Notes from yesterday's visit to the rental firm.

They let machines to hotels by the month and want a self-driving delivery robot that takes food and parcels from the front desk to the room doors. We should plan for 2,000 a year, at a middle price. Units change site often, travel standing in vans (bumps of 3 g, empty), and get kicked, pulled at and wiped daily. Their technician wants to change a battery or a damaged door in 15 minutes with hand tools.

What it must do:
- Two separately locked compartments, 10 kg each. Each takes a carton 300 wide, 250 deep and 250 high, or two small orders kept apart. Compartment floors lie between 230 and 700 mm up.
- No more than 620 long, 520 wide, 1,200 high and 60 kg.
- Turn round in a 700 mm passage.
- Travel at 0.7 m/s or more, climb 1 in 10 fully loaded, and cross 12 mm lift and door sills. It must not drive down stairs.
- A stop button. Once stopped, it stays where it is, on the ramp too.
- Run 9 hours, then charge by itself within 8.
- Guests open their compartment from a touch screen of at least 10 inches, standing in front. Doors move by themselves, sweep no more than 150 mm ahead of the robot, and press on a hand with no more than 25 N.
- A shut door stays locked with the power off. A 30 N pull at any corner may move it 5 mm at most.
- A spilt cup (150 ml) stays in the compartment while the robot stands level.

Indoors only: carpet, tile, lifts. It must find its own way and talk to the lifts by radio.

---

Axes: x forward, y to the left, z up from the floor, with the origin between the drive wheels.

**1. Turning in a 700 mm passage**

A square-cornered body 549 x 459 has a diagonal of 716 mm and jams. I round the plan and put the two drive wheels on its middle line. The farthest point of the bumper is then 289 mm from the centre, so the robot turns in 580 mm. Drive wheels at the rear would swing the nose through more than 900 mm.

The chassis takes the lowest 255 mm, and the two bays stand above it, with floors at about 270 and 610 mm. The screen closes the top.

**2. Keeping the drive wheels on the ground**

Two wheels and four castors fixed to one plate would lose drive at a ramp's foot. With the castors trailing, a 1 in 10 ramp leaves the middle 16 x 200/360 = 8.9 mm short. Each wheel therefore slides 15 mm up and down on two 12 mm guides with long ball bushes.

- **Springs.** Four springs, squeezed 34 mm at 1.9 N/mm, press with 258 N. The wheel units add about 75 N, so the tyres carry 333 N.
- **Ramp torque.** The loaded robot is 68 kg. It needs 66 N for the slope and about 13 N for rolling: 79 N x 0.0825 m / 2 = 3.3 N m a wheel. Starting at 0.5 m/s² makes it 4.7. The hub motors give 5 N m rated and 15 peak, with no gearbox to wear.
- **Sill.** The front castors carry about 334 x 200/360 = 186 N. Lifting 63 mm wheels over 12 mm takes 1.27 times that, or 236 N: 9.7 N m a wheel and a grip of 0.71. Stiffer springs would help here but unload the castors further.
- **Nodding.** The empty robot has only 138 N on its castors. With the front ones 160 mm ahead, that resists 22 N m. Braking at 1.5 m/s² takes 48 x 1.5 x 0.35 = 25 N m (centre of mass estimated at 350 mm), so the rear castors just lift. Normal starts and stops are held to 0.5 m/s²; going down the ramp empty, even that reaches 25 N m, so it can nod there too.

**3. Doors that lock without power**

One wide door would sweep more than 200 mm ahead. Two leaves a bay, hinged at y = 202, sweep 84 mm. Open at 100 degrees they make the robot about 840 mm wide, so both cannot open in the narrowest passage; whether leaves stopped short there still let a carton out has to be worked out.

A magnetic lock lets go when the battery is flat, and a separate bolt needs its own drive. Instead, a worm gearmotor turns a 35 mm crank, and a rod moves the leaf's steel yoke at 42 mm radius. The crank shuts 4 degrees past dead centre onto a stop, so a pull at the leaf only presses it there.

- **Torque.** At mid-stroke the leaf gets 1.5 x 42/35 = 1.8 N m. On the ramp a leaf of about 1.5 kg needs roughly 0.2.
- **Time.** The crank turns 153 degrees at 60 a second: 2.6 s.
- **Forcing.** A friction clutch slips at 2 N m when someone forces an open leaf. The gearmotor is rated at 1.5, so its maker must confirm that the gears bear this.
- **Fingers.** The board limits the crank to 0.5 N m over the last 35 degrees and reverses the leaf at that limit.
- **Stiffness.** A single ABS shell would twist. An inner skin cemented to each leaf makes a closed box.

**4. Bays for one order or two**

Each liner is one ABS moulding, 390 wide and 300 high at the mouth. One degree of draft leaves 379 at the back. A 4 mm divider stands between floor ribs and ceiling beads, and pulls out forward. Under the beads at least 273 mm of height is left.

The floor falls toward the mouth, where a 5 mm rubber lip holds about 0.2 litre on the level. The sill's corners are cut back so that the yokes can pass on their way in.

**5. A frame that outlives its covers**

Load-bearing covers would put hinges out of line whenever a rental unit is repaired. So steel base plate and deck, six pillars, six risers, four aluminium posts, two shelves and a roof carry everything.

The lower shelf is 3 mm steel, which keeps weight low. The middle shelf and roof are 3 mm aluminium. A hoop of 15 mm square steel tube stiffens the middle shelf's overhang above the lower doors.

**6. Seeing, stopping and power**

A lidar on the head would miss luggage, so it looks out of a slot 232 to 254 mm up. Two stereo cameras look 15 degrees down from the head. Cliff sensors look about 300 mm ahead of the bumper; braking from 0.8 m/s at 1.5 m/s² takes 213 mm. The bumper switch opens at 20 N and blocks only forward drive, so the robot can back off.

The battery holds 48 V x 12 Ah = 576 Wh; at 55 W that is 10.5 hours. The stop button cuts the drive and door supplies, while the computers stay on.

**7. Cables**

Each wheel's lead leaves at the inner end of the axle and hangs in a loop to a tie on the battery cage, to follow the 30 mm of travel. Door and head trunks climb the rear posts through grommets. The head trunk parts at plugs on the deck, and the hatch has its own plug pair.

**Making, at 2,000 a year**

- Covers, leaves, inner skins and liners: injection-moulded ABS, with draft and mostly 3 mm walls; the white and silver covers painted.
- Plates, shelves, yokes and brackets: laser cut and bent; bearing seats reamed afterwards.
- Pillars, risers, guides, hinge pins: turned.
- Wheel carriers: milled aluminium, for their bush bores.
- Clutch hubs: sintered, then threaded.
- Posts: sawn profile.
- Bumper and sill lips: moulded EPDM.
- Bought: hub motors, castors, gearmotors, battery, driver, computers, lidar, cameras, display, switches, ball bushes.

**Assembly**

1. Base plate with castors, pillars and guides; then wheel units, springs and their clips.
2. Battery cage, boards, computer bridge, belly pan with bumper.
3. Deck with driver and lidar; slot lining and skirt.
4. Lower shelf with posts, middle shelf, roof.
5. In each bay: liner, divider, leaves on their drop-in pins, then the door drive.
6. Battery, flanks, sensor window, head, buttons, neck cover, hatch, rear shell.

For service, the battery comes out behind four hatch screws and two keeper screws. A leaf comes off its open yoke with six.

**Check against the brief**

- Size: met, 549 x 459 x 1,081 of 620 x 520 x 1,200. Mass: met, 48 kg of 60.
- Turning in 700 mm: met, 580.
- Carton, two orders, floor heights: met. The bay is 379 wide and 273 high, and between its rounded rear corners and the lip a 300 wide carton has about 270 of depth, against 300 x 250 x 250; each of two orders gets 187 of width; floors at 270 and 610 lie within 230 to 700.
- 10 kg a bay: to be tested; the upper sill should drop about 0.8 mm.
- Speed: met, 0.8 m/s against 0.7. Ramp: met on torque, and on grip with 113 N / 333 N = 0.34. Carpet, which rolls harder: to be tested.
- 12 mm sill: **missed from rest on wet tile**, where rubber grips at about 0.5, not 0.71; otherwise to be tested. The robot must back off and take a run, also to be tested: the lift takes 186 N x 0.012 m = 2.2 J, then (333 + 46) N x 0.012 m = 4.5 J at the drive wheels, and at 0.4 m/s it brings 5.4 J.
- Stairs: **missed in reverse**, as nothing at the tail senses a drop; forward, to be tested.
- Staying put when stopped: **missed on the ramp**. With the button pressed, shorted windings only slow the wheels and the robot creeps. Each hub motor must get a brake that closes when the power goes, can be freed by hand to push a dead robot, and holds at least 1.5 x 66 N x 0.0825 m / 2 = 4.1 N m, at the cost of room and money.
- 9 hours: met as drawn with a new pack, but **missed with one worn to the usual 80%**: 576 Wh x 0.8 / 55 W = 8.4 hours, so the pack must grow to at least 55 W x 9 h / 0.8 = 619 Wh, plus 9 h / 0.8 = 11 Wh for each watt that the new brakes and the tail's sensors take on average, which is to be tested. Charging within 8: to be tested; 12 Ah at 3 A is 4 hours before the robot's own use, and the dock has still to be designed.
- Screen: met, 11.6 inches against 10. Finding its way and calling lifts: to be tested; the lift radio comes with the head's bought computer.
- Door sweep: met, 84 mm of 150. Locked without power: met.
- Corner pull: to be tested, estimate 3 mm. Hand force: **missed near the hinge**, where 1.8 N m / 0.06 m = 30 N at mid-stroke exceeds 25, so the board must limit the torque over the whole swing. Elsewhere to be tested; estimate 15 N while shutting, but more within a few millimetres of shut, near the crank's dead centre.
- Spilt cup: to be tested; 10 kg on the upper sill tips the floor further, and the lip then holds less.
- 15-minute repairs: to be tested.
- Kicks, pulls and daily wiping: to be tested, with the hotels' cleaners on the painted ABS.
- Van at 3 g: the front castors see up to 392 N each against 490 allowed; the rest is to be tested. Hard braking tips it from 0.16 / 0.35 = 0.46 g, so it must be strapped, and lashing points aren't in the model yet.
- Price: not costed; that must come before release, and the buyer has to say what a middle price is.

Other weak spots: a bumper stop, or the new brakes closing on the move, lifts the empty robot's rear castors further than braking for an obstacle. Nothing senses obstacles behind, so it reverses only to dock or back off. Even then it could hit a child or back down a stair: the tail must get cliff sensors and a switch strip that blocks reverse drive. A sideways push of about 50 N at the top tips it when empty, because the wheels give on their springs. They must resist roll and stand wider apart, since even stiff wheels would let it tip at 471 N x 0.1825 m / 1.081 m = 80 N. A forward pull there, with the brakes closed, tips it at 471 N x 0.16 m / 1.081 m = 70 N or less, so the castors must stand further out too; how far both go, within 620 x 520 mm and the 700 mm turn, has to be worked out and tested. The model below still lacks all these changes, and can't be released without them. The doors have no seals; if water gets in through their 2.5 mm gaps in the wiping test, they must have them.

design.py (build123d, millimetres) builds the pieces and their assembly, and ends with product, the parts list, where each made piece names the folder of its shop programs. Its other words: bodies: what moves as one, the first standing still; joins: how the copies of a body hold; joints: a tree, each at 0 in the pose drawn; stops: copies that meet at the end of a range; loops: pins that close a linkage; rolls: how it runs on the floor; springs: their two ends; order: each copy with the way it comes from, and how far; show: about six seconds of the product at work; along: threaded on before the wire is fixed; bends: pressed aside as the other moves; carries: the load of its use; yearly: how many are made in a year; spec: the ratings, loads, sizes and flows of such a product; drives: what moves each axis; tools: tool points with their payload; harnesses: wires and cables with their ends, holds and runs, cut to length. Part 1 of 4:

FILE: design.py
"""Two-bay hotel delivery robot. x is forward, y to its left; the origin lies on the floor between the drive wheels."""
import math
from functools import cache

from build123d import *


SIDES = (1, -1)  # left, right
FORE, AFT, LEFT, RIGHT, UP, DOWN = (1, 0, 0), (-1, 0, 0), (0, 1, 0), (0, -1, 0), (0, 0, 1), (0, 0, -1)
ON_BASE = (Align.CENTER, Align.CENTER, Align.MIN)
HANGING = (Align.CENTER, Align.CENTER, Align.MAX)

# Skin. Each row is a section: rear x and z, front x and z, half width. The sections tilt more and more toward the screen.
SKIN = [(-272, 40, 268, 40, 227), (-274, 140, 270, 140, 229), (-274.5, 250, 270, 250, 229.5), (-274.5, 360, 269, 360, 229.5),
        (-274, 480, 267, 480, 229.5), (-273, 600, 264, 600, 229.5), (-271, 700, 259, 700, 229.5), (-268, 780, 253, 775, 229),
        (-261, 855, 244, 838, 228), (-228, 935, 229, 892, 223), (-180, 1005, 210, 934, 213), (-145, 1048, 193, 960, 201),
        (-104, 1072, 179, 975, 189), (-54, 1081, 168, 982.2, 177)]
PLAN = (-274.5, 270, 229.5)  # rear, front and half width round the chassis
FULL_FRONT, FULL_REAR = 0.8, 0.73  # 0.55 would be an ellipse, 1 nearly a rectangle
NECK = [(830, -276, 226), (845, -244, 219), (863, -222, 214), (888, -205, 211), (925, -189, 207), (970, -170, 199), (1015, -151, 188), (1065, -128, 174)]  # z, rear x, half width
NECK_WIDEST_X = 90
SEAM = [(166, 60), (157, 130), (150, 235), (138, 420), (126, 590), (120, 740), (122, 830), (137, 885), (150, 925), (148, 950), (132, 985)]  # x, z of the joint between flank and front
SCOOP = [(-320, 839), (22, 846, 55), (90, 955, 22), (-320, 1106)]  # side view of the hollow round the neck
WALL, GAP, DOOR_GAP, RIB_H, LIGHT_T = 3, 1, 2.5, 6, 12
PLINTH_Z, FLANK_Z, BUMPER_Z, BUMPER_X, BUMPER_RAMP, BUMPER_DEPTH = 30, 72, 96, 168, 36, 10
BUMPER = [(PLINTH_Z, 269, 222), (48, 273.5, 227), (76, 273.8, 229), (100, 270, 228)]  # z, front x, half width
SLOT_Z, SLOT_TOP, SLOT_END_X, SLOT_OPEN_X, SLOT_LEDGE, LINING_Z = 232, 254, -24, 100, 24, 228
BAND_Z, BAND_TOP, DOOR_TOP = 580, 595, 942
INNER_WALL, INNER_DEPTH, INNER_H, INNER_EDGE_Y, INNER_CHEEK_Y, INNER_FLANGE, INNER_DRAFT = 2.4, 18, 281, 11, 131, 8, 1  # a leaf's inner skin
WINDOW = [(-58, 923, 14), (58, 923, 14), (85, 942, 10), (85, 963, 9), (-85, 963, 9), (-85, 942, 10)]  # y, z
WINDOW_BACK_X = 170
RANGER_Y, RANGER_Z, RANGER_X, RANGER_SLANT, RANGER = 65, 212, 250, 15, (34, 13)
RANGER_NOSE, RANGER_DIP = 12, 35  # their faces look down, and find steps and drops 300 ahead of the bumper
DISH_X, DISH_YAW, DISH_FLOOR, DISH_RIM, DISH_FLARE = 259, 10, (44, 23), (122, 48), (25, -11, 12)  # round the rangers; the rim lies outward, down and ahead
SONAR_Y, SONAR_Z, SONAR_X, SONAR_PITCH, SONAR_D = 111, 162, 234, 24, 12
REAR_SEAM_Y, HATCH_TOP, REAR_TAB_X, REAR_TAB_Y, SHELL_TAB_Y = 130, 221, -238, 100, 76
STRIP_X, STRIP_ZS, STRIP, STRIP_STUD_Y = -264, (135, 160), (120, 14, 1.5), 50
PANEL_X, PANEL_Z, BUTTON_PITCH, BUTTON_D, BUTTON_L = -158, 965, 32, 16, 30
HALO_GAP, HALO_STRIP, HALO_SOCKET = 0.6, (8, 2), (-137, 0, 1035)  # the LED strip's width and thickness, and the mouth of its socket
BUTTON_X, PANEL_SCREW = PANEL_X + WALL + GAP, (36, 1010)
NECK_SCREW_Y, NECK_SCREW_Z = 70, 1000

# Head
SCREEN_TILT, GLASS = 24, (224, 336, 66, 2)  # length, width, corner radius, thickness
GLASS_TAPE = (12, 1)  # width and thickness of the foam tape under the glass's rim
GLASS_SEAT = GLASS[3] + GLASS_TAPE[1]
HEAD = Pos(57, 0, 1031.6) * Rot(0, SCREEN_TILT, 0)  # the middle of the glass
DISPLAY = (168, 268, 12)  # 11.6 inch module
COWL_DEPTH, HEAD_BAND_DEPTH = 34, 78  # seams, measured square to the glass
COWL_BOSSES = [(u, v) for u in (-55, 55) for v in (-152, 152)]
BRACKET_REAR_X, BRACKET_FRONT_X, HEAD_TONGUE_Y, HEAD_TAB_Y = -124, 126, 71, 80
HEAD_TONGUE, HEAD_SLIDE, BRACKET_SEAT = (14, 101), 11, Plane(HEAD).offset(-COWL_DEPTH - WALL)  # a tongue's width and its tip on the seat; the head slides on so far
CAMERA = Pos(174, 0, 948) * Rot(0, 15, 0)  # the middle of the cameras' seat; they look 15 degrees down
CAMERA_Y, CAMERA_HOLES, CAMERA_FOOT = 31, 40, (148, 40)

# Chassis
BASE_Z, BASE_T, DECK_Z, SHEET_T = 85, 3, 208, 2
BASE_TOP, DECK_TOP = BASE_Z + BASE_T, DECK_Z + SHEET_T
WHEEL_D, RIM_D, WHEEL_W, TRACK, AXLE_D, AXLE_FLAT, AXLE_END_Y = 165, 132, 45, 365, 16, 7, 118
AXLE_Z = WHEEL_D / 2
GUIDE_X, GUIDE_Y, GUIDE_D, DROOP, BUMP, STOP_T = 45, 136, 12, 15, 15, 3
SPIGOT, TOMMY_HOLE = (8, 1.8), (4, 99)  # of a guide: diameter and length; diameter and height over its foot
BALL_BUSH, BUSH_SHOULDER = (21, 57), 3  # LM12LUU
CARRIER_Z, CARRIER_H = BASE_TOP + STOP_T + DROOP, BALL_BUSH[1] + BUSH_SHOULDER
CARRIER_L, CARRIER_W, LUG_L, CAP_T, CAP_HOLES = 120, 32, 50, 12, (28, 16)
SPRING_D, SPRING_WIRE, SPRING_FREE, SPRING_COILS, SEAT_FLANGE, SEAT_TOP = 27, 2, 69, 5.5, 3, DECK_Z - 4
SPRING_Z = CARRIER_Z + CARRIER_H
SPRING_L = SEAT_TOP - SEAT_FLANGE - SPRING_Z
SPRING_CLIP, HINGE_CLIP, CLIP_PLAY = (10, 20, 1.2), (7, 14, 0.9), 0.05  # groove, outside and thickness of DIN 6799
CASTOR_X, CASTOR_Y, CASTOR_D, CASTOR_TRAIL, CASTOR_HOLES, CASTOR_PLATE_T = 180, 106, 63, 20, 44, 2.5
PILLAR_D, END_THREAD, END_DRILL, CAP_THREAD, CAP_DRILL = 14, 14, 18, 15, 19
BATTERY, BATTERY_X, CAGE_FEET = (218, 140, 92), -125, [(x, s * 86) for x in (-221, -58) for s in SIDES]
CAGE_PLAY, FOAM_PAD, KEEPER_Y, KEEPER_HOLE = 2, (20, 3), 30, 13  # the pads are squeezed by a third, and take up the pack's tolerance
CAGE_Z, CAGE_Y = BASE_TOP + BATTERY[2] + CAGE_PLAY, BATTERY[1] / 2 + CAGE_PLAY  # the cage's inner faces
CAGE_FRONT, CAGE_REAR = (BATTERY_X + s * (BATTERY[0] / 2 + CAGE_PLAY) for s in SIDES)
BRIDGE_X, BRIDGE_TOP, BRIDGE_FEET = 160, 162, [(x, s * 69) for x in (132, 174) for s in SIDES]
BOARD_T, BOARD_Z, BOARD_EDGE = 1.6, 98, 5
POWER_BOARD, POWER_X, MOTION_BOARD, DOOR_BOARD = (90, 150), 62, (80, 96), (110, 64)
SKIRT_TAB_X, SKIRT_TAB_Y, TAB_W, TAB_HOLE, TAB_END = 142, 196, 20, 17, 9
TONGUE, TONGUE_DRAFT = (2.4, 16), 0.01  # the tips of the tongues of skirt and flanks, which grow by so much a side toward their roots
LIDAR_X, DRIVER_X, IMU_AT, COMPUTER_X, SPEAKER_AT = 200, -124, (108, -40), -10, (-50, 130)
CABLE_WELLS, TIE_MOUNT_H = ((-46, -10), (10, 70)), 5
WHEEL_TIE_LEAN = 60  # back from upright, so that a wheel's cable swings clear of the edges of cage and base plate
LIDAR_HOLES, DRIVER_HOLES, IMU_HOLES, COMPUTER_HOLES, INTERFACE_HOLES, SPEAKER_HOLES, EAR = (58, 58), (84, 80), 26, (56, 84), (56, 162), 82, (10, 2)

# Cabinet
SHELF_T, SHELF_R, SHELVES, ROOF_Z = 3, 4, (258, 598), 920  # the shelves' top faces; each bay is built up from one
ROOF_TOP, ROOF_EDGE_Y, LEG_SCREW_ZS = ROOF_Z + SHELF_T, 173, (782, 816)
POST, POST_TOP, SIDE_POST, REAR_POST, POST_HOLES, POST_THREAD = 20, 828, (45, 207), (-192, 150), (60, 160), 16
CORNER, CORNER_T, CORNER_HOLE = 28, 3, 18  # the profile's corner brackets
FLANK_TAB, FLANK_PIN, FLANK_EYE = (-230, 117), (6, 10), 6.5  # a flank is fast at its foot, and free to grow upward
BEARER, BEARER_ENDS, BEARER_Y, BEARER_R, BEARER_PILOT = (15, 1.5, 2), (-142, 205), 179, 80, 3.4  # square tube: size, wall, corner; its middle line's rear and front x
BAY_W, BAY_H, LINER_WALL, LINER_LIFT, LINER_MOUTH_X, LINER_BACK_X, LINER_DRAFT = 390, 300, 3, 10, 140, -177.5, 1
LINER_R, SILL_W, SILL_LIP = (105, 55, 15), 260, (6, 5)  # radii: rear corners, ceiling, floor; the lip's width and height
DIVIDER_T, DIVIDER_PLAY, DIVIDER_TOE_X = 4, 2, 80  # it rests on the floor up to its toe; a pull takes its round nose over the rubber lip
BEAD = [(-3.8, 8), (11.2, -16), (17, -16), (32, 8)]  # y, z from the ceiling: two such beads form the funnel that the divider's top runs in
DOOR_BOARD_UP, BOARD_BOSS, SPRUE_UP, FAN_UP, FAN_HOLES, LAMP_UP, LAMP = 92, 9, 120, 162, 50, 208, (80, 12)
TRUNK, GROMMET_D = (-163, 165), 23
PIVOT, BUSH_WALL, BUSH_FLANGE, BUSH_PRESS, BUSH_PLAY, DOOR_SWING = (85, 202), 1, 1, 0.14, 0.06, 100
HINGE_PIN, HINGE_SPIGOT, HINGE_SOCKET, HINGE_HOLE_D = (8, SHELVES[1] - SHELVES[0]), (5.9, 6), (6, 8), 8.1  # diameters and lengths
YOKE_T, YOKE_H, YOKE_WEB_X, YOKE_SCREW_Y = 3, 319, 80, -18  # from the pivot
YOKE_SCREW_PITCH, YOKE_END_YS, YOKE_END_PITCH, DOOR_BOSS_L = 150, (-61, -39), 261, 15  # two screws reach the outer leaf, and a pair at each arm the inner skin
YOKE_ARM_W, YOKE_BOW, YOKE_R, YOKE_ANGLE, STOP_R, STOP_PIN, BUFFER_D = 17, (-70, -99), 42, -120, 60, (7.1, 6), 14
MOTOR_AT, MOTOR_SHAFT_D, MOTOR_FLAT, WING_UP = (-209, 100), 6, 2.5, 20
CRANK_R, CRANK_UP, OVER_CENTRE, CRANK_STOP_R, CRANK_STOP_L, SENSOR_RS, SENSOR_GAP = 35, 7.3, 4, 19, 14, (26, 23), 0.6
HUB_FLANGE, HUB_NECK, HUB_JOURNAL, HUB_THREAD, HUB_KEYWAY, LINING_T, SET_SCREW = (24, 5), (12, 11), 4.3, (1, 6), (3.2, 1.6), 1, (2.5, 8)  # the thread: pitch, length
LOCK_NUT, TAB_WASHER = (22, 4, 3, 2), (25, 17, 1)  # DIN 981 KM 1: outside, height, its slots' width and depth; DIN 5406 MB 1: over the tabs, ring, thickness
DISC_SPRING = (25, 12.2, 0.7, 1.15)  # outside, bore, thickness, height as set
LINK_W, ROD_T, PIN_D, PIN_THREAD, PIN_SHOULDER = 14, 3, 6, 5, 3.2
HUB_UP, CLUTCH_STACK = CRANK_UP - LINING_T, LINING_T + YOKE_T + DISC_SPRING[3]
HINGE_SEAT_D, HUB_SEAT_D = (shaft[0] + 2 * BUSH_WALL for shaft in (HINGE_PIN, HUB_NECK))  # reamed H7, for flanged polymer bushes
GEARBOX_HOLES, DRIVE_FEET, DRIVE_ENDS = [(x, y) for x in (-9, 9) for y in (9, -24)], [(-231, 0), (-209, 0)], (-242, -180)
CLEAR = {3: 3.4, 4: 4.5, 5: 5.5, 6: 6.6}
CLINCH = {3: (4.2, 6.3, 1.5), 4: (5.4, 7.9, 2), 5: (6.4, 8.7, 2), 6: (8.7, 11, 4)}  # hole, body, height of self-clinching nuts

# Sockets of the bought units: plug, and the mouth's x, y, z on the unit
PLUGS = {"XT60": (18, 10), "JST VH 2": (10, 10), "JST VH 3": (14, 10), "JST XH 2": (9, 7), "JST PH 2": (8, 6), "JST PH 3": (10, 6), "JST PH 5": (14, 6), "JST PH 8": (20, 6),
         "USB-A": (15, 7), "USB-C": (10, 5), "RJ45": (16, 14)}
SOCKETS = {
    "Battery": {"out": ("XT60", -111, -56, 30)},
    "Servo driver": {"left phases": ("JST VH 3", 50, 62, 15), "left encoder": ("JST PH 8", 50, 40, 15), "right phases": ("JST VH 3", 50, -62, 15),
                     "right encoder": ("JST PH 8", 50, -40, 15), "supply": ("XT60", 50, 6, 15), "control": ("JST PH 5", 50, -16, 15)},
    "Navigation computer": {"supply": ("JST XH 2", -47, 40, 14), "lidar": ("USB-A", -47, 16, 14), "serial": ("JST PH 3", -47, -8, 14), "net": ("RJ45", -47, -32, 14)},
    "Interface computer": {"supply": ("JST XH 2", -52, 64, 11), "left speaker": ("JST PH 2", -52, 46, 11), "release": ("JST PH 2", -52, 0, 11),
                           "right speaker": ("JST PH 2", -52, -64, 11), "net": ("RJ45", -52, -42, 11),
                           "left camera": ("USB-C", 52, 22, 11), "right camera": ("USB-C", 52, -22, 11), "display": ("USB-C", 52, 0, 11),
                           "light": ("JST PH 2", -52, 20, 11)}}
SMA_AT, SMA_YS, SMA_D, SMA_L = (50, 11), (44, -60, 64), 6.35, 6
AERIALS, AERIAL_D = [(30, 160), (30, -160), (-55, 160)], 14  # upright on the roof, which is their ground plane

# Connectors of the three boards: family, and the nets from pin 1 on
MOTION_BUS = ["MOTION_12V", "GND", "PRECHARGE", "ENABLE", "BATT_SENSE", "STOP", "DRIVE_SENSE", "DOCK_SENSE", "CANH", "CANL"]
DOOR_BUS = ["DOOR_24V", "BAY_12V", "GND", "CANH", "CANL"]
HEADERS = {
    "Power board": {"J1": ("XT60-M", ["GND", "BATT"]), "J2": ("VH", ["GND", "CHARGE"]), "J3": ("XT60-F", ["GND", "DRIVE"]), "J4": ("XH", MOTION_BUS),
                    "J5": ("XH", ["NAV_12V", "GND"]), "J6": ("XH", DOOR_BUS), "J7": ("XH", ["HEAD_12V", "GND", "SAFE", "STOP", "KEY", "ON"])},
    "Motion board": {"J1": ("XH", MOTION_BUS), "J2": ("PH", ["CANH", "CANL", "GND", "STOP", "LOOP"]), "J3": ("PH", ["NAV_TX", "NAV_RX", "GND"]), "J4": ("PH", ["+5V", "GND", "IMU_TX", "IMU_RX"]),
                     **{f"J{5 + k}": ("PH", ["+5V", "GND", f"PING{k}", f"ECHO{k}"]) for k in range(2)},
                     **{f"J{7 + k}": ("PH", ["+5V", "GND", f"RANGE{k}"]) for k in range(2)}, "J9": ("PH", ["STOP", "LOOP"])},
    "Door board": {"J1": ("XH", DOOR_BUS), "J2": ("XH", DOOR_BUS),
                   **{f"J{3 + k}": ("PH", [f"MOTOR{k}A", f"MOTOR{k}B", "+3V3", "GND", f"HALL{k}A", f"HALL{k}B"]) for k in range(2)},
                   **{f"J{5 + k}": ("PH", ["BAY_12V", "GND", f"END{k}"]) for k in range(4)}, "J9": ("PH", ["BAY_12V", "FAN"]), "J10": ("PH", ["BAY_12V", "LAMP"])}}


def both(*points):
    """Each point on the left, then its twin on the right."""
    return [(p[0], s * p[1], *p[2:]) for p in points for s in SIDES]


def around(half):
    """A whole outline from its left half, given from front to rear."""
    return half + [(p[0], -p[1], *p[2:]) for p in half[::-1]]


def grid(x, y, pitches):
    return [(x + a * pitches[0] / 2, y + b * pitches[1] / 2) for a in SIDES for b in SIDES]


def polar(centre, radius, angle):
    return centre[0] + radius * math.cos(math.radians(angle)), centre[1] + radius * math.sin(math.radians(angle))


def bearing(start, end):
    return math.degrees(math.atan2(end[1] - start[1], end[0] - start[0]))


def board_holes(size, x=0, y=0):
    return grid(x, y, (size[0] - 2 * BOARD_EDGE, size[1] - 2 * BOARD_EDGE))


# Door linkage. The crank shuts past dead centre onto its stop, so that a pull at the leaf only presses it there.
SHUT_PIN, OPEN_PIN = (polar(PIVOT, YOKE_R, YOKE_ANGLE + turn) for turn in (0, DOOR_SWING))
CRANK_ANGLE = bearing(SHUT_PIN, MOTOR_AT) - OVER_CENTRE
CRANK_PIN = polar(MOTOR_AT, CRANK_R, CRANK_ANGLE)
ROD_L, ROD_ANGLE, OPEN_REACH = math.dist(CRANK_PIN, SHUT_PIN), bearing(CRANK_PIN, SHUT_PIN), math.dist(MOTOR_AT, OPEN_PIN)
CRANK_SWING = round(bearing(MOTOR_AT, OPEN_PIN) - math.degrees(math.acos((CRANK_R ** 2 + OPEN_REACH ** 2 - ROD_L ** 2) / (2 * CRANK_R * OPEN_REACH))) - CRANK_ANGLE, 1)
CRANK_STOPS = both(polar(MOTOR_AT, CRANK_STOP_R, CRANK_ANGLE - math.degrees(math.asin((LINK_W + STOP_PIN[0]) / 2 / CRANK_STOP_R))))

# Patterns
CASTORS = both((CASTOR_X, CASTOR_Y), (-CASTOR_X, CASTOR_Y))
CASTOR_SCREWS = [p for c in CASTORS for p in grid(*c, (CASTOR_HOLES, CASTOR_HOLES))]
GUIDES = both((GUIDE_X, GUIDE_Y), (-GUIDE_X, GUIDE_Y))
PILLARS = both((226, 72), (105, 180), (-204, 146))
RISERS = both((110, 74), (45, 180), (-192, 132))  # one stands beside each post
POSTS = both(SIDE_POST, REAR_POST)
CORNER_FEET = both((SIDE_POST[0] - POST / 2 - CORNER_HOLE, SIDE_POST[1]))
PAN_SCREWS = both((90, 104), (-90, 104)) + [(228, 0)]
LUGS = both((112, 196), (-128, 186))
LINING_SCREWS = both((170, 115))
BAND_SCREWS = both((232, 88), (240, 35))
STANDOFFS = board_holes(POWER_BOARD, POWER_X) + board_holes(MOTION_BOARD, BRIDGE_X)
IMU_SCREWS = [(IMU_AT[0], IMU_AT[1] + s * IMU_HOLES / 2) for s in SIDES]
SPEAKER_SCREWS = both(*[(SPEAKER_AT[0] + s * SPEAKER_HOLES / 2, SPEAKER_AT[1]) for s in SIDES])
CAMERA_SCREWS = [s * CAMERA_Y + t * CAMERA_HOLES / 2 for s in SIDES for t in SIDES]
ROOF_UNIT_SCREWS = grid(COMPUTER_X, 0, INTERFACE_HOLES) + SPEAKER_SCREWS
BEARER_SCREWS = both((BEARER_ENDS[0] + 10, BEARER_Y), (-SIDE_POST[0], BEARER_Y), (SIDE_POST[0], BEARER_Y), (BEARER_ENDS[1], 28))
SHUT_SENSED = OVER_CENTRE / 2 - math.degrees(math.asin(LINK_W / 2 / SENSOR_RS[0]))  # the crank's edge reaches this sensor only past dead centre, when the leaf is locked
END_SWITCHES = both(*[polar(MOTOR_AT, radius, CRANK_ANGLE + turn) for radius, turn in zip(SENSOR_RS, (SHUT_SENSED, CRANK_SWING))])
SHUT_STOPS, OPEN_STOPS = (both(polar(polar(PIVOT, STOP_R, YOKE_ANGLE + turn), (YOKE_ARM_W + BUFFER_D) / 2, YOKE_ANGLE + turn + side)) for turn, side in ((0, -90), (DOOR_SWING, 90)))
PADS = {9: both((205, 50)), 12: both((40, 50)), 15: both((-125, 26))}  # by height
BUMPER_LEAD_X, BUMPER_LEAD_Y, BUMPER_WALL, EDGE_SWITCH = 224, 30, 4.5, (8, 40, 68)  # the switch: thickness, from z, to z
BUMPER_RIB = 4
LOW_TAB_Z, HIGH_TAB_Z = BASE_Z + BASE_T / 2 + TAB_HOLE, DECK_Z + SHEET_T / 2 - TAB_HOLE
SHELF_TAB_ZS = [z - SHELF_T / 2 - TAB_HOLE for z in SHELVES]
REAR_SCREW_ZS = SHELF_TAB_ZS + [POST_TOP + SHELF_T / 2 - TAB_HOLE]
POST_HOLE_ZS = [z + up for z in SHELVES for up in POST_HOLES] + SHELF_TAB_ZS[1:]
HATCH_SCREWS = both(*[(REAR_TAB_X, REAR_TAB_Y, z) for z in (LOW_TAB_Z, HIGH_TAB_Z)])
SHELL_SCREWS = both(*[(REAR_TAB_X, SHELL_TAB_Y, z) for z in REAR_SCREW_ZS])
FLANK_LUG_Z = POST_TOP + (FLANK_PIN[1] - WALL) / 2
TONGUE_MID, TONGUE_SEAT = TAB_W * TONGUE_DRAFT + TONGUE[0] / 2, 1.5 * TAB_W * TONGUE_DRAFT + TONGUE[0]  # from the tab that it lies on
HEAD_TAB_Z = ROOF_Z + SHELF_T / 2 + TAB_HOLE
YOKE_MID = BUSH_FLANGE + YOKE_H / 2
ARM_UPS = (BUSH_FLANGE, BUSH_FLANGE + YOKE_H - YOKE_T)  # both arms carry the leaf on their bushes' flanges: the lower on the shelf, the upper on the pin's clip
HINGE_CLIP_UP = ARM_UPS[1] - BUSH_FLANGE - HINGE_CLIP[2]
WEB_X = PIVOT[0] + YOKE_WEB_X
LEAF_SCREWS = [(PIVOT[1] + YOKE_SCREW_Y, YOKE_MID + s * YOKE_SCREW_PITCH / 2) for s in SIDES]  # y, and height over the shelf
INNER_SCREWS = [(PIVOT[1] + y, YOKE_MID + s * YOKE_END_PITCH / 2) for y in YOKE_END_YS for s in SIDES]


# ---------------------------------------------------------------- Outlines and features

def outline(points):
    """A face from corners (x, y) or (x, y, radius)."""
    face = Face(Wire.make_polygon([p[:2] for p in points]))
    for x, y, radius in (p for p in points if len(p) == 3):
        face = face.fillet_2d(radius, [face.vertices().sort_by_distance((x, y, 0))[0]])
    return face if face.normal_at().Z > 0 else -face


def grown(face, by):
    return Face(face.outer_wire().offset_2d(by)) if by else face


def across(face):
    """A side view (x, z), run through the robot's whole width."""
    return Solid.extrude(Plane.XZ.offset(-300) * face, (0, -600, 0))


def block(x0, x1, y0, y1, z0, z1):
    return Solid.make_box(x1 - x0, y1 - y0, z1 - z0, Plane((x0, y0, z0)))


def cone(at, way, d, length, draft):
    """A drafted peg, as a free-form solid like the skin that it meets."""
    return Solid.make_cone(d / 2, d / 2 + length * math.tan(math.radians(draft)), length, Plane(at, z_dir=way)).transform_geometry(Matrix())


def plan(rear, front, half, inset=0, full_rear=FULL_REAR):
    """The robot's rounded plan: four quarters that meet at the nose, the tail and the widest line."""
    mid, reach, half, quarters = (rear + front) / 2, (front - rear) / 2 - inset, half - inset, []
    for end, side, full in ((1, 1, FULL_FRONT), (-1, 1, full_rear), (-1, -1, full_rear), (1, -1, FULL_FRONT)):
        poles = [(mid + end * reach, 0), (mid + end * reach, side * full * half), (mid + end * full * reach, side * half), (mid, side * half)]
        quarters.append(Edge.make_bezier(*poles[::end * side]))
    return Wire(quarters)


def moved_in(line, by):
    """The points of a line, each moved square to it, to its left."""
    out = []
    for k, p in enumerate(line):
        way = sum(((Vector(b) - Vector(a)).normalized() for a, b in zip(line[max(k - 1, 0):k + 1], line[max(k, 1):k + 2])), Vector()).normalized()
        out.append((p[0] - by * way.Y, p[1] + by * way.X))
    return out


def holes(points, d, z0, z1):
    """Upright holes in the piece being built."""
    add([Solid.make_cylinder(d / 2, z1 - z0, Plane((x, y, z0))) for x, y in points], mode=Mode.SUBTRACT)


def cross_holes(points, way, d, reach=6):
    """Holes along a way, reaching as far to each side of their points."""
    add([Solid.make_cylinder(d / 2, 2 * reach, Plane(Vector(p) - Vector(way) * reach, z_dir=way)) for p in points], mode=Mode.SUBTRACT)


def clip_groove(clip, z):
    """The groove for an E-clip, in the upright shaft being built."""
    groove, outside, t = clip
    add(Pos(0, 0, z) * (Solid.make_cylinder(outside / 2, t + CLIP_PLAY) - Solid.make_cylinder(groove / 2, t + CLIP_PLAY)), mode=Mode.SUBTRACT)


def bosses(points, way, screw=4.2, length=60):
    """Drafted bosses for thread-forming screws, from their seats toward the wall."""
    add([cone(p, way, 2 * screw, length, 0.6) - cone(Vector(p) - way, way, round(0.83 * screw, 1), length + 2, -0.55) for p in points])


def ribs(plane, places, length, height):
    """Drafted ribs that run along the plane's normal; each place is the middle of a crest, and the root lies toward the plane's y."""
    root = 0.6 + height * math.tan(math.radians(0.6))
    add([Solid.extrude(plane * outline([(u - 0.6, v), (u + 0.6, v), (u + root, v + height), (u - root, v + height)]), plane.z_dir * length) for u, v in places])


def wells(points, way, inset):
    """Sunk wells for M4 screws; at a full wall's inset their floors lie on the points."""
    return [cone(Vector(p) + Vector(way) * (WALL - inset), way, 11 + 2 * inset, 70, 2) for p in points]


def recess(x, z, width, height, inset):
    """A drafted, flat-bottomed pocket that opens to the rear."""
    rim = lambda more, at: Plane.YZ.offset(at) * outline([(a * (width / 2 + more), z + b * (height / 2 + more), 10 + more) for a, b in ((1, 1), (-1, 1), (-1, -1), (1, -1))]).outer_wire()
    return Solid.make_loft([rim(inset, x + inset), rim(inset + 4, x + inset - 50)], ruled=True)


def fold(plane, line, t, width, radius=None):
    """Bent sheet along a middle line in the plane, as wide to each side of it."""
    points, radius, faces = [Vector(p) for p in line], radius or t, {1: [], -1: []}
    for k, p in enumerate(points):
        a, b = ((points[j + 1] - points[j]).normalized() for j in (max(k - 1, 0), min(k, len(points) - 2)))
        mitre = Vector(-a.Y - b.Y, a.X + b.X) / (1 + a.dot(b)) * t / 2
        for side, face in faces.items():
            corner = p + mitre * side
            face.append((corner.X, corner.Y, radius + t * (side * a.cross(b).Z < 0))[:3 if 0 < k < len(points) - 1 else 2])
    add(Solid.extrude(plane.offset(-width / 2) * outline(faces[1] + faces[-1][::-1]), plane.z_dir * width))


def tabs(points, z, t, way, rise, hole, width=TAB_W, radius=None, height=TAB_HOLE, relief=70):
    """Relieved tabs, bent up (1) or down (-1) from a plate whose underside is at z; the points lie on their outer faces."""
    bend = t + (radius or t)
    for x, y in points:
        side = Plane((x, y, z + t / 2), x_dir=way, z_dir=Vector(way).cross(Vector(UP)))
        add(side * block(-bend - t, relief, -t / 2, t / 2, -width / 2 - t, width / 2 + t), mode=Mode.SUBTRACT)
        fold(side, [(-bend - 2 * t, 0), (-t / 2, 0), (-t / 2, rise * (height + TAB_END))], t, width, radius)
        if hole:
            cross_holes([side.origin + Vector(0, 0, rise * height)], way, hole)


# ---------------------------------------------------------------- The bodies that the covers are cut from

@cache
def skin(inset=0):
    """The robot's outer body, or the room inside a wall of that thickness."""
    rear, front = moved_in([r[:2] for r in SKIN], -inset), moved_in([r[2:4] for r in SKIN], inset)
    side = moved_in([(r[4], (r[1] + r[3]) / 2) for r in SKIN], inset)
    sections = []
    for (x0, z0), (x1, z1), (half, _) in zip(rear, front, side):
        reach = math.hypot(x1 - x0, z1 - z0) / 2
        sections.append(Plane(((x0 + x1) / 2, 0, (z0 + z1) / 2), (x1 - x0, 0, z1 - z0), (z0 - z1, 0, x1 - x0)) * plan(-reach, reach, half))
    return Solid.make_loft(sections)


@cache
def shell():
    return (skin() & block(-300, 300, -300, 300, FLANK_Z, 1100)) - skin(WALL)


@cache
def ahead_of_seam(gap=0):
    seam = Edge.make_spline([Vector(x + gap, z) for x, z in SEAM])
    return across(Face(Wire([seam, *Wire.make_polygon([seam @ 1, (400, SEAM[-1][1]), (400, SEAM[0][1]), seam @ 0], close=False).edges()])))


def above_head_seam(depth):
    return HEAD * block(-400, 400, -310, 310, -depth, 100)


def scoop(more=0):
    return across(grown(outline(SCOOP), more))


def window_bar(more=0):
    return Solid.extrude(Plane.YZ.offset(WINDOW_BACK_X - 10) * grown(outline(WINDOW), more), (100, 0, 0))


def bumper_zone(more=0):
    return across(outline([(BUMPER_X - more, 0), (BUMPER_X - more, FLANK_Z - GAP), (BUMPER_X + BUMPER_RAMP - more, BUMPER_Z + more, 30), (320, BUMPER_Z + more), (320, 0)]))


@cache
def neck(inset=0):
    rear, side = moved_in([(x, z) for z, x, _ in NECK], -inset), moved_in([(y, z) for z, _, y in NECK], inset)
    body = Solid.make_loft([Pos(0, 0, z) * plan(x, 2 * NECK_WIDEST_X - x, half, full_rear=FULL_FRONT) for (x, z), (half, _) in zip(rear, side)])
    return body.cut(recess(PANEL_X, PANEL_Z, 100, 38, inset), *wells(both((BRACKET_REAR_X - SHEET_T, NECK_SCREW_Y, NECK_SCREW_Z)), AFT, inset))


def slot_tail(inset=0):
    """The end of the lidar slot, which runs out in the left flank."""
    top = SLOT_TOP - 1.2 * inset
    rim = lambda y, slope, flare: Wire.make_polygon([(x, y - slope * (x - SLOT_END_X), z) for x, z in (
        (SLOT_END_X - inset - flare, SLOT_Z + 1 - inset - flare), (SLOT_OPEN_X, SLOT_Z + 1 - inset - flare), (SLOT_OPEN_X, top), (SLOT_END_X - inset - flare, top))])
    return Solid.make_loft([rim(220 - inset, 0.37, 0), rim(260, 0, 1.5)], ruled=True)


def dish(side, inset=0):
    """The shallow hollow round a ranger, which fades out downward and outward."""
    floor = Pos(DISH_X, side * RANGER_Y, RANGER_Z) * Rot(0, 0, side * DISH_YAW) * Plane.YZ.offset(-inset).location
    with BuildPart() as hollow:
        for place, (length, width) in ((floor, DISH_FLOOR), (floor * Pos(side * DISH_FLARE[0], *DISH_FLARE[1:]), DISH_RIM)):
            with BuildSketch(Plane(place)):
                SlotOverall(length + 1.5 * inset, width + 1.5 * inset)
        loft(ruled=True)
    return hollow.part


@cache
def skirt_body(inset=0):
    body = skin(inset) & across(outline([(100, 50), (300, 50), (300, SLOT_Z - 0.5 - inset), (100, SLOT_Z + 2 - inset)]))
    return body.cut(*[dish(s, inset) for s in SIDES])


@cache
def rear_body(inset=0):
    return skin(inset).cut(recess(STRIP_X, sum(STRIP_ZS) / 2, 132, 54, inset), *wells(HATCH_SCREWS + SHELL_SCREWS, AFT, inset))


def plinth(inset, z0, z1):
    """The belly pan's wall, which leans out by one in nine."""
    return Solid.make_loft([Pos(0, 0, z) * plan(*PLAN, inset + 7 - (z - PLINTH_Z) / 9) for z in (z0, z1)], ruled=True)


def pan_body(inset=0, top=BASE_Z + 5):
    rear = plinth(inset, PLINTH_Z + inset, top) & block(-300, BUMPER_X - GAP - inset, -300, 300, 0, 300)
    return (rear + plinth(inset + BUMPER_DEPTH, PLINTH_Z + inset, top)).cut(*wells([(x, y, BASE_Z) for x, y in PAN_SCREWS], DOWN, inset))


def band_body(inset=0):
    rear, _, front, _, half = SKIN[5]
    return Solid.make_loft([Pos(0, 0, z) * plan(rear, front, half, inset + (z - BAND_Z) / 30) for z in (BAND_Z - inset, BAND_TOP - inset)], ruled=True)


def lining_body(inset=0):
    """What lies under the slot's floor and behind its leaning back wall."""
    wall = lambda z, lean: Pos(-inset * 1.1 - lean, 0, z) * outline(around([(152, 70, 60), (84, 240), (0, 240)])).outer_wire()
    floor = LINING_Z - inset
    body = block(0, 300, -260, 260, 190, floor) + Solid.make_loft([wall(floor, 0), wall(floor + 60, 3)], ruled=True)
    return body.cut(*wells([(x, y, DECK_TOP) for x, y in LINING_SCREWS], UP, inset))


def door_box(shelf, inset=0):
    """The body of a left inner skin, run on through the leaf: shallow along the front, and deep at the corner, where it lies on the yoke."""
    def drafted(y, more):
        rim = lambda x: Plane.YZ.offset(x) * outline([(v, shelf + YOKE_MID + s * (INNER_H / 2 + more + grow(x))) for v, s in ((y - grow(x), -1), (300, -1), (300, 1), (y - grow(x), 1))]).outer_wire()
        return Solid.make_loft([rim(WEB_X + inset - more), rim(300 + more)], ruled=True)

    grow = lambda x: (x - WEB_X) * math.tan(math.radians(INNER_DRAFT)) - inset
    return drafted(INNER_EDGE_Y, 0) - (skin(INNER_DEPTH - inset) - drafted(INNER_CHEEK_Y, 10))


def liner_taper(x):
    return (LINER_MOUTH_X - x) * math.tan(math.radians(LINER_DRAFT))


@cache
def bay(inset=0):
    """A liner's outer body, run on past its mouth; z = 0 is the shelf."""
    front = 300
    more = 2 * (LINER_WALL - inset - liner_taper(front))
    with BuildPart() as body:
        with BuildSketch(Plane.YZ.offset(front)):
            with Locations((0, LINER_LIFT + LINER_WALL + BAY_H / 2)):
                Rectangle(BAY_W + more, BAY_H + more)
        length = front - LINER_BACK_X - inset
        less = more - 2 * length * math.tan(math.radians(LINER_DRAFT))
        with BuildSketch(Plane.YZ.offset(front - length)):
            with Locations((0, LINER_LIFT + LINER_WALL + BAY_H / 2)):
                Rectangle(BAY_W + less, BAY_H + less)
        loft(ruled=True)
        fillet(body.edges().filter_by(Axis.Z).group_by(Axis.X)[0], LINER_R[0] - inset)
        for face, radius in ((-1, LINER_R[1]), (0, LINER_R[2])):
            fillet(body.faces().sort_by(Axis.Z)[face].edges().sort_by(Axis.X)[:-1], radius - inset)
        ceiling = Plane.YZ.offset(front) * Pos(0, LINER_LIFT + LINER_WALL + BAY_H - liner_taper(front))
        for s in SIDES:
            bead = Face(outline([(s * y, z) for y, z in BEAD]).outer_wire().offset_2d(inset - LINER_WALL - 1, Kind.INTERSECTION))
            add(Solid.extrude(ceiling * grown(bead, 1), Vector(-1, 0, -math.tan(math.radians(LINER_DRAFT))) * length), mode=Mode.SUBTRACT)
    return body.part


def right_hand(left):
    with BuildPart() as piece:
        mirror(left, Plane.XZ)
    return piece.part


# ---------------------------------------------------------------- Covers

@cache
def flank_moulding():
    with BuildPart() as flank:
        with BuildSketch(Plane.ZX.offset(FLANK_TAB[1] - TAB_W / 2)):
            with Locations(*[(z, FLANK_TAB[0] - TONGUE_MID) for z in REAR_SCREW_ZS]):
                Rectangle(*TONGUE[::-1])
        extrude(amount=60, taper=-math.degrees(TONGUE_DRAFT))  # tongues that reach behind the rear shell
        for z in SHELVES:
            ribs(Plane.XY.offset(z + 15), [(-110, 209), (-50, 218), (10, 220)], 210, 2 * RIB_H)
            ribs(Plane.XY.offset(z + 90), [(x + s * 7, y + POST / 2) for x, y in (SIDE_POST, REAR_POST) for s in SIDES], 60, 6 * RIB_H)  # bear on the posts
        for x, y in LUGS[::2]:
            add(block(x - 10, x + 10, y - 6, 240, BASE_Z - WALL, BASE_Z))  # forked lugs
            add(block(x - CLEAR[4] / 2, x + CLEAR[4] / 2, y - 6, y + 3, BASE_Z - WALL, BASE_Z), mode=Mode.SUBTRACT)
        add(block(SIDE_POST[0] - 7, SIDE_POST[0] + 7, SIDE_POST[1] - 8, 240, FLANK_LUG_Z, FLANK_LUG_Z + WALL))  # floats on its pin over the post
        add(slot_tail(WALL))
        add(skin(WALL / 3), mode=Mode.INTERSECT)
        add(shell() & block(-300, 300, REAR_SEAM_Y, 300, 0, 1100))
        add([slot_tail(), ahead_of_seam(), scoop(WALL + GAP / 2)], mode=Mode.SUBTRACT)
        add([block(SLOT_OPEN_X, 300, 0, 300, SLOT_Z, SLOT_TOP), above_head_seam(HEAD_BAND_DEPTH + GAP / 2)], mode=Mode.SUBTRACT)
    return flank.part


@cache
def make_left_flank():
    with BuildPart() as flank:
        add(flank_moulding())
        holes([SIDE_POST], FLANK_EYE, FLANK_LUG_Z, FLANK_LUG_Z + WALL)
        cross_holes([(*FLANK_TAB, z) for z in REAR_SCREW_ZS], FORE, CLEAR[5])
    return flank.part


def make_right_flank():
    return right_hand(make_left_flank())


def door_leaf(shelf, z0, z1):
    with BuildPart() as leaf:
        inside = INNER_H - INNER_WALL - GAP
        ribs(Plane((0, 0, shelf + YOKE_MID + inside / 2), LEFT, DOWN), [(INNER_EDGE_Y + WALL, 210), (90, 200)], inside, 62)  # they locate the inner skin
        add(skin(WALL + RIB_H), mode=Mode.SUBTRACT)
        bosses([(WEB_X + INNER_WALL, y, shelf + up) for y, up in LEAF_SCREWS], FORE, 4.8)
        with BuildSketch(Plane.YZ.offset(WEB_X + INNER_WALL)):
            with Locations(*[(y + s * 8, shelf + up) for y, up in LEAF_SCREWS for s in SIDES]):
                Rectangle(8, 1.4)
        extrude(amount=75, taper=-0.6)  # gussets from the bosses to the wall
        add(skin(WALL / 2), mode=Mode.INTERSECT)
        add(shell() & block(0, 300, DOOR_GAP / 2, 300, z0, z1))
        add(ahead_of_seam(DOOR_GAP), mode=Mode.INTERSECT)
        add(window_bar(2), mode=Mode.SUBTRACT)
    return leaf.part


@cache
def make_lower_left_door():
    return door_leaf(SHELVES[0], SLOT_TOP, BAND_Z - 2)


@cache
def make_upper_left_door():
    return door_leaf(SHELVES[1], BAND_TOP + 2, DOOR_TOP)


def make_lower_right_door():
    return right_hand(make_lower_left_door())


def make_upper_right_door():
    return right_hand(make_upper_left_door())


def inner_skin(shelf):
    """Cemented to the leaf all round, it makes a closed box of it, which carries a pull at any corner to the yoke's locked arm."""
    with BuildPart() as inner:
        half = INNER_H / 2 + INNER_FLANGE
        add(block(WEB_X, 290, INNER_EDGE_Y - INNER_FLANGE, 290, shelf + YOKE_MID - half, shelf + YOKE_MID + half) & skin(WALL))
        add([skin(WALL + INNER_WALL) - door_box(shelf), door_box(shelf, INNER_WALL)], mode=Mode.SUBTRACT)
        add([cone((WEB_X + DOOR_BOSS_L, y, shelf + up), AFT, 9.6, DOOR_BOSS_L - 1, 0.6) for y, up in INNER_SCREWS])
        to_wall = (INNER_H - INNER_WALL - YOKE_END_PITCH) / 2
        for size in ((2 * to_wall, 1.4), (1.4, 2 * to_wall)):  # ribs that tie the bosses to the walls
            with BuildSketch(Plane.YZ.offset(WEB_X + DOOR_BOSS_L - 1)):
                with Locations(*[(y, shelf + up) for y, up in INNER_SCREWS]):
                    Rectangle(*size)
            extrude(amount=2 - DOOR_BOSS_L, taper=-0.6)
        add([cone((WEB_X - 1, y, shelf + up), FORE, 3.8, DOOR_BOSS_L + 2, 0.6) for y, up in INNER_SCREWS], mode=Mode.SUBTRACT)
        cross_holes([(WEB_X, y, shelf + up) for y, up in LEAF_SCREWS], FORE, CLEAR[5])
    return inner.part


@cache
def make_lower_left_inner_skin():
    return inner_skin(SHELVES[0])


@cache
def make_upper_left_inner_skin():
    return inner_skin(SHELVES[1])


def make_lower_right_inner_skin():
    return right_hand(make_lower_left_inner_skin())


def make_upper_right_inner_skin():
    return right_hand(make_upper_left_inner_skin())


def cowl_zone():
    return (above_head_seam(COWL_DEPTH - GAP / 2) + ahead_of_seam(GAP / 2)) & block(-300, 300, -290, 290, DOOR_TOP + 2, 1200)


def glass_slab(more, w0, w1):
    length, width, radius, _ = GLASS
    face = outline(around([(length / 2 + more, width / 2 + more, radius + more), (-length / 2 - more, width / 2 + more, radius + more)]))
    return HEAD * Solid.extrude(Pos(0, 0, w0) * face, (0, 0, w1 - w0))


def cowl_body(inset=0):
    return skin(inset) - glass_slab(0.4 + inset, -GLASS_SEAT - inset, 10)


def make_cowl():
    with BuildPart() as cowl:
        add(cowl_body() & cowl_zone())
        add([cowl_body(WALL), window_bar(0.3)], mode=Mode.SUBTRACT)
        add(HEAD * block(-DISPLAY[0] / 2 - 1, DISPLAY[0] / 2 + 1, -DISPLAY[1] / 2 - 1, DISPLAY[1] / 2 + 1, -10, 0), mode=Mode.SUBTRACT)
        seats = [(HEAD * Pos(u, v, -COWL_DEPTH)).position for u, v in COWL_BOSSES]
        bosses(seats, Plane(HEAD).z_dir, length=COWL_DEPTH - GLASS_SEAT - WALL + 1)
    return cowl.part


def make_glass_tape():
    """A frame of double-sided acrylic foam tape. It holds and seals the glass, and gives as the cowl grows and shrinks."""
    with BuildPart() as tape:
        with BuildSketch(Plane(HEAD).offset(-GLASS_SEAT)):
            RectangleRounded(*GLASS[:3])
            offset(amount=-GLASS_TAPE[0], mode=Mode.SUBTRACT)
        extrude(amount=GLASS_TAPE[1])
    return tape.part


def make_head_band():
    """The white rim under the cowl. It carries the flanks' line round the back of the head."""
    with BuildPart() as band:
        add(skin() & above_head_seam(HEAD_BAND_DEPTH))
        add(above_head_seam(COWL_DEPTH), mode=Mode.SUBTRACT)
        add(skin(WALL) - above_head_seam(COWL_DEPTH + WALL), mode=Mode.SUBTRACT)
        add([ahead_of_seam(), scoop(WALL + GAP / 2)], mode=Mode.SUBTRACT)
        with BuildSketch(Plane(HEAD).offset(-COWL_DEPTH)):
            with Locations((50, 0)):
                RectangleRounded(340, 280, 50)
            with Locations(*COWL_BOSSES):
                Circle(CLEAR[4] / 2)
        extrude(amount=-WALL, mode=Mode.SUBTRACT)  # the flange's opening and screw holes
    return band.part


def make_neck_cover():
    with BuildPart() as cover:
        add(skin() & scoop(WALL))
        add(neck(WALL), mode=Mode.SUBTRACT)
        add(scoop() - neck(), mode=Mode.SUBTRACT)
        cross_holes([(PANEL_X, 0, PANEL_Z)], FORE, 31)  # it goes on over the buttons
        cross_holes(both((PANEL_X, BUTTON_PITCH, PANEL_Z)), FORE, 21)
        cross_holes(both((BRACKET_REAR_X, NECK_SCREW_Y, NECK_SCREW_Z)), FORE, CLEAR[4])
        cross_holes([HALO_SOCKET], FORE, 9, 9)
        holes(both(PIVOT), HINGE_PIN[0] + 2 * GAP, ROOF_TOP, SHELVES[1] + HINGE_PIN[1] + GAP)
        with BuildSketch(Plane.YZ.offset(-140)):
            with Locations((-84, 945), (84, 945)), GridLocations(0, 8, 1, 4):
                SlotOverall(32, 3)
        extrude(amount=-60, mode=Mode.SUBTRACT)  # speaker slots
    return cover.part


def scoop_ceiling():
    (x0, z0, _), (x1, z1) = SCOOP[2:]
    return Plane((x0, 0, z0), (x0 - x1, 0, z0 - z1), (z1 - z0, 0, x0 - x1))


def round_neck(gap, more=0):
    """The neck's section, so much wider, in the plane of the light guide's underside."""
    return (neck(-gap) & scoop_ceiling().offset(-LIGHT_T) * Pos(more - 250, 0) * Face.make_rect(300, 500)).faces()[0]


def make_light_guide():
    """The opal horseshoe that glows under the back of the head; an LED strip shines into its whole inner edge."""
    ceiling = scoop_ceiling()
    with BuildPart() as guide:
        extrude((skin() & ceiling * Pos(-250, 0) * Face.make_rect(300, 500)).faces()[0], LIGHT_T, dir=-ceiling.z_dir)
        extrude(round_neck(HALO_GAP + HALO_STRIP[1], 10), LIGHT_T, dir=ceiling.z_dir, mode=Mode.SUBTRACT)
    return guide.part


def window_body(inset=0):
    rim = lambda x, less: Plane.YZ.offset(x) * grown(outline(WINDOW), -less).outer_wire()
    return skin(inset) & Solid.make_loft([rim(WINDOW_BACK_X, inset + 0.1), rim(WINDOW_BACK_X + 60, inset + 0.7)], ruled=True)


def make_sensor_window():
    with BuildPart() as window:
        add(window_body())
        add(window_body(2), mode=Mode.SUBTRACT)
    return window.part


def skirt_moulding():
    with BuildPart() as skirt:
        sonars = both(*[(SONAR_X, SONAR_Y + s * SONAR_PITCH / 2, SONAR_Z) for s in SIDES])
        add([cone(p, FORE, SONAR_D + 4, 40, 1) for p in sonars])
        rangers = [Plane.YZ.offset(RANGER_X) * Pos(s * RANGER_Y, RANGER_Z) * Rot(0, 0, s * RANGER_SLANT) for s in SIDES]
        with BuildSketch(*rangers):
            SlotOverall(RANGER[0] + 4, RANGER[1] + 4)
        extrude(amount=20, taper=-1)
        tongues = both(*[(0, SKIRT_TAB_Y + TONGUE_MID, z) for z in (LOW_TAB_Z, HIGH_TAB_Z)])
        for x, out, size in ((SKIRT_TAB_X - TAB_W / 2, 0, TONGUE), (SKIRT_TAB_X + TAB_W + 2, 10, (20, 1.6))):  # tongues that reach behind the flanks, and their webs
            with BuildSketch(Plane.YZ.offset(x)):
                with Locations(*[(y + math.copysign(out, y), z) for _, y, z in tongues]):
                    Rectangle(*size)
            extrude(amount=90, taper=-math.degrees(TONGUE_DRAFT))
        add(skirt_body(WALL / 3), mode=Mode.INTERSECT)
        add(((skirt_body() & block(0, 300, -300, 300, FLANK_Z, 300)) - skirt_body(WALL)) & ahead_of_seam(GAP))
        add(bumper_zone(GAP), mode=Mode.SUBTRACT)
        extrude(Pos(0, 0, SLOT_Z - 4) * Face(plan(*PLAN, SLOT_LEDGE)), 10, dir=UP, mode=Mode.SUBTRACT)
        add([cone(p, FORE, SONAR_D + 0.6, 40, -0.6) for p in sonars], mode=Mode.SUBTRACT)
        with BuildSketch(*rangers):
            SlotOverall(RANGER[0] + 0.6, RANGER[1] + 0.6)
        extrude(amount=20, taper=0.6, mode=Mode.SUBTRACT)
    return skirt.part


def make_skirt():
    with BuildPart() as skirt:
        add(skirt_moulding())
        cross_holes(both(*[(SKIRT_TAB_X, SKIRT_TAB_Y, z) for z in (LOW_TAB_Z, HIGH_TAB_Z)]), LEFT, CLEAR[5])
    return skirt.part

def make_middle_band():
    with BuildPart() as band:
        add(band_body())
        add(band_body(WALL), mode=Mode.SUBTRACT)
        add(ahead_of_seam(GAP), mode=Mode.INTERSECT)
        extrude(Pos(0, 0, BAND_Z) * Face(plan(*PLAN, 42)), 20, dir=UP, mode=Mode.SUBTRACT)
        holes(BAND_SCREWS, CLEAR[4], BAND_Z, BAND_TOP)
        hoop = outline(around([(BEARER_ENDS[1], BEARER_Y, BEARER_R), (0, BEARER_Y)]))
        extrude(Pos(0, 0, BAND_Z) * grown(hoop, BEARER[0] / 2 + 2 * GAP), 20, dir=UP, mode=Mode.SUBTRACT)  # round the shelf's bearer
    return band.part


def make_slot_lining():
    with BuildPart() as lining:
        extrude(Pos(0, 0, DECK_TOP - 1) * Face(plan(*PLAN, 5)), SLOT_TOP - DECK_TOP + 1, dir=UP)
        add(block(SLOT_OPEN_X + GAP, RANGER_X - 2, -300, 300, 0, 300), mode=Mode.INTERSECT)
        add(lining_body(), mode=Mode.INTERSECT)
        add(lining_body(WALL), mode=Mode.SUBTRACT)
        with BuildSketch(Plane.XY.offset(DECK_TOP)):
            with Locations((LIDAR_X + 20, 0)):
                RectangleRounded(120, 80, 15)
        extrude(amount=30, mode=Mode.SUBTRACT)  # open to the front, where the lidar is drawn out
        holes(LINING_SCREWS, CLEAR[4], DECK_Z, SLOT_Z)
    return lining.part


def rear_panel(z0, z1, screws):
    with BuildPart() as panel:
        add(rear_body() & block(-300, -200, GAP - REAR_SEAM_Y, REAR_SEAM_Y - GAP, z0, z1))
        add(rear_body(WALL), mode=Mode.SUBTRACT)
        cross_holes(screws, FORE, CLEAR[4])
    return panel.part


def make_rear_shell():
    with BuildPart() as rear:
        add(rear_panel(HATCH_TOP + GAP, 850, SHELL_SCREWS))
        add(scoop(WALL + GAP / 2), mode=Mode.SUBTRACT)
        with BuildSketch(Plane.YZ.offset(-250)):
            with Locations(*[(0, z + FAN_UP) for z in SHELVES]), GridLocations(56, 10, 2, 6):
                SlotOverall(48, 4)
        extrude(amount=-40, mode=Mode.SUBTRACT)  # outlets of the bay fans
    return rear.part


def make_hatch():
    with BuildPart() as hatch:
        add(rear_panel(FLANK_Z, HATCH_TOP, HATCH_SCREWS))
        cross_holes(both(*[(STRIP_X, STRIP_STUD_Y, z) for z in STRIP_ZS]), FORE, CLEAR[4])
    return hatch.part


def make_belly_pan():
    with BuildPart() as pan:
        add(pan_body() & block(-300, 300, -300, 300, 0, BASE_Z + 1))
        add(pan_body(WALL), mode=Mode.SUBTRACT)
        with BuildSketch(Plane.XY.offset(FLANK_Z - GAP)):
            Rectangle(600, 500)
            with Locations(*PAN_SCREWS):
                Circle(14, mode=Mode.SUBTRACT)
        extrude(amount=30, mode=Mode.SUBTRACT)
        with BuildSketch(Plane.XY.offset(PLINTH_Z)):
            with Locations(*CASTORS):
                Circle(CASTOR_TRAIL + CASTOR_D / 2 + 3)
            with Locations(*both((0, TRACK / 2))):
                RectangleRounded(156, WHEEL_W + 8, 6)
            with Locations(*LUGS):
                Circle(7)
        extrude(amount=WALL, mode=Mode.SUBTRACT)  # wheel wells, and ways to the flanks' screws
        holes(PAN_SCREWS, CLEAR[4], FLANK_Z, BASE_Z)
        extrude(Plane.YZ.offset(240) * outline([(BUMPER_LEAD_Y - 5, 44, 4), (BUMPER_LEAD_Y + 5, 44, 4), (BUMPER_LEAD_Y + 7, 80), (BUMPER_LEAD_Y - 7, 80)]), 30, dir=FORE, mode=Mode.SUBTRACT)
    return pan.part


def bumper_body(inset=0):
    return Solid.make_loft([Pos(0, 0, z) * plan(PLAN[0], front, half, inset) for z, front, half in BUMPER])


def make_bumper():
    """A soft, hollow apron. Its two ribs are bonded to the switch strip and touch nothing else, so every knock goes through the switch."""
    thick, low, high = EDGE_SWITCH
    with BuildPart() as bumper:
        add(bumper_body())
        add(bumper_zone(), mode=Mode.INTERSECT)
        add(plinth(BUMPER_DEPTH - thick, low - GAP, high + GAP), mode=Mode.SUBTRACT)
        hollows = ((0, low + BUMPER_RIB), (low + 2 * BUMPER_RIB, high - 2 * BUMPER_RIB), (high - BUMPER_RIB, 110))
        add([bumper_body(BUMPER_WALL) & block(0, 300, -300, 300, z0, z1) for z0, z1 in hollows], mode=Mode.SUBTRACT)
    return bumper.part


# ---------------------------------------------------------------- Chassis

def make_base_plate():
    with BuildPart() as plate:
        extrude(Pos(0, 0, BASE_Z) * Face(plan(*PLAN, 14)), BASE_T, dir=UP)
        for s in SIDES:
            well = [(-90, 240), (-90, 155, 8), (-30, 155, 5), (-30, 76, 12), (30, 76, 12), (30, 155, 5), (90, 155, 8), (90, 240)]
            extrude(Pos(0, 0, BASE_Z) * outline([(p[0], s * p[1], *p[2:]) for p in well]), BASE_T, mode=Mode.SUBTRACT)
            tabs([(SKIRT_TAB_X, s * SKIRT_TAB_Y)], BASE_Z, BASE_T, (0, s, 0), 1, CLINCH[4][0])
        tabs(both((REAR_TAB_X, REAR_TAB_Y)), BASE_Z, BASE_T, AFT, 1, CLINCH[4][0])
        holes(CASTOR_SCREWS, CLINCH[6][0], BASE_Z, BASE_TOP)
        holes(PILLARS, CLEAR[6], BASE_Z, BASE_TOP)
        holes(GUIDES, SPIGOT[0], BASE_Z, BASE_TOP)  # reamed H7
        holes(grid(DRIVER_X, 0, DRIVER_HOLES) + grid(LIDAR_X, 0, LIDAR_HOLES)[1:2], 9, BASE_Z, BASE_TOP)  # ways for a key to the screws of servo driver and lidar
        holes(PAN_SCREWS + LUGS + CAGE_FEET, CLINCH[4][0], BASE_Z, BASE_TOP)
        holes(BRIDGE_FEET, CLEAR[4], BASE_Z, BASE_TOP)  # bridge and boards are undone from below, and come out under the deck
        holes(STANDOFFS, CLEAR[3], BASE_Z, BASE_TOP)
        holes([(BUMPER_LEAD_X, BUMPER_LEAD_Y)], GROMMET_D, BASE_Z, BASE_TOP)
    return plate.part


def make_deck():
    with BuildPart() as deck:
        extrude(Pos(0, 0, DECK_Z) * Face(plan(*PLAN, 14)), SHEET_T, dir=UP)
        add(block(240, 300, -200, 200, DECK_Z, DECK_TOP), mode=Mode.SUBTRACT)
        with BuildSketch(Plane.XY.offset(DECK_Z)):
            for rear, front in CABLE_WELLS:
                with Locations(((rear + front) / 2, 0)):
                    RectangleRounded(front - rear, 190, 12)
        extrude(amount=SHEET_T, mode=Mode.SUBTRACT)  # cables are tied to the bar between the wells
        for s in SIDES:
            tabs([(SKIRT_TAB_X, s * SKIRT_TAB_Y)], DECK_Z, SHEET_T, (0, s, 0), -1, CLINCH[4][0])
        tabs(both((REAR_TAB_X, REAR_TAB_Y)), DECK_Z, SHEET_T, AFT, -1, CLINCH[4][0])
        holes(PILLARS + RISERS, CLEAR[6], DECK_Z, DECK_TOP)
        holes(GUIDES, SPIGOT[0], DECK_Z, DECK_TOP)  # reamed H7
        holes(grid(LIDAR_X, 0, LIDAR_HOLES) + grid(DRIVER_X, 0, DRIVER_HOLES) + IMU_SCREWS, CLEAR[3], DECK_Z, DECK_TOP)
        holes(LINING_SCREWS, CLINCH[4][0], DECK_Z, DECK_TOP)
    return deck.part


def spacer(d, length):
    """A bar with an M6 thread in each end."""
    with BuildPart() as bar:
        Cylinder(d / 2, length, align=ON_BASE)
        chamfer(bar.edges().filter_by(GeomType.CIRCLE), 0.5)
        for bore, depth in ((5, END_DRILL), (6, END_THREAD)):
            holes([(0, 0)], bore, 0, depth)
            holes([(0, 0)], bore, length - depth, length)
    return bar.part


def make_pillar():
    return spacer(PILLAR_D, DECK_Z - BASE_TOP)


def make_riser():
    return spacer(PILLAR_D, SHELVES[0] - SHELF_T - DECK_TOP)


def make_guide():
    """Ground linear shaft. Its spigots stand in reamed holes of base plate and deck, which keep it parallel to its twin."""
    length, (spigot_d, spigot_l) = DECK_Z - BASE_TOP, SPIGOT
    with BuildPart() as guide:
        Cylinder(GUIDE_D / 2, length, align=ON_BASE)
        with Locations((0, 0, -spigot_l)):
            Cylinder(spigot_d / 2 - 0.01, length + 2 * spigot_l, align=ON_BASE)
        chamfer(guide.edges().filter_by(GeomType.CIRCLE).filter_by(lambda e: e.radius > spigot_d / 2 or not -1 < e.center().Z < length + 1), 0.4)
        for bore, depth in ((5, END_DRILL), (6, END_THREAD)):
            holes([(0, 0)], bore, -spigot_l, depth - spigot_l)
            holes([(0, 0)], bore, length + spigot_l - depth, length + spigot_l)
        cross_holes([(0, 0, TOMMY_HOLE[1])], LEFT, TOMMY_HOLE[0], GUIDE_D)  # inside the spring seat, 7 above the ball bush at full bump
        clip_groove(SPRING_CLIP, SEAT_TOP - BASE_TOP)
    return guide.part
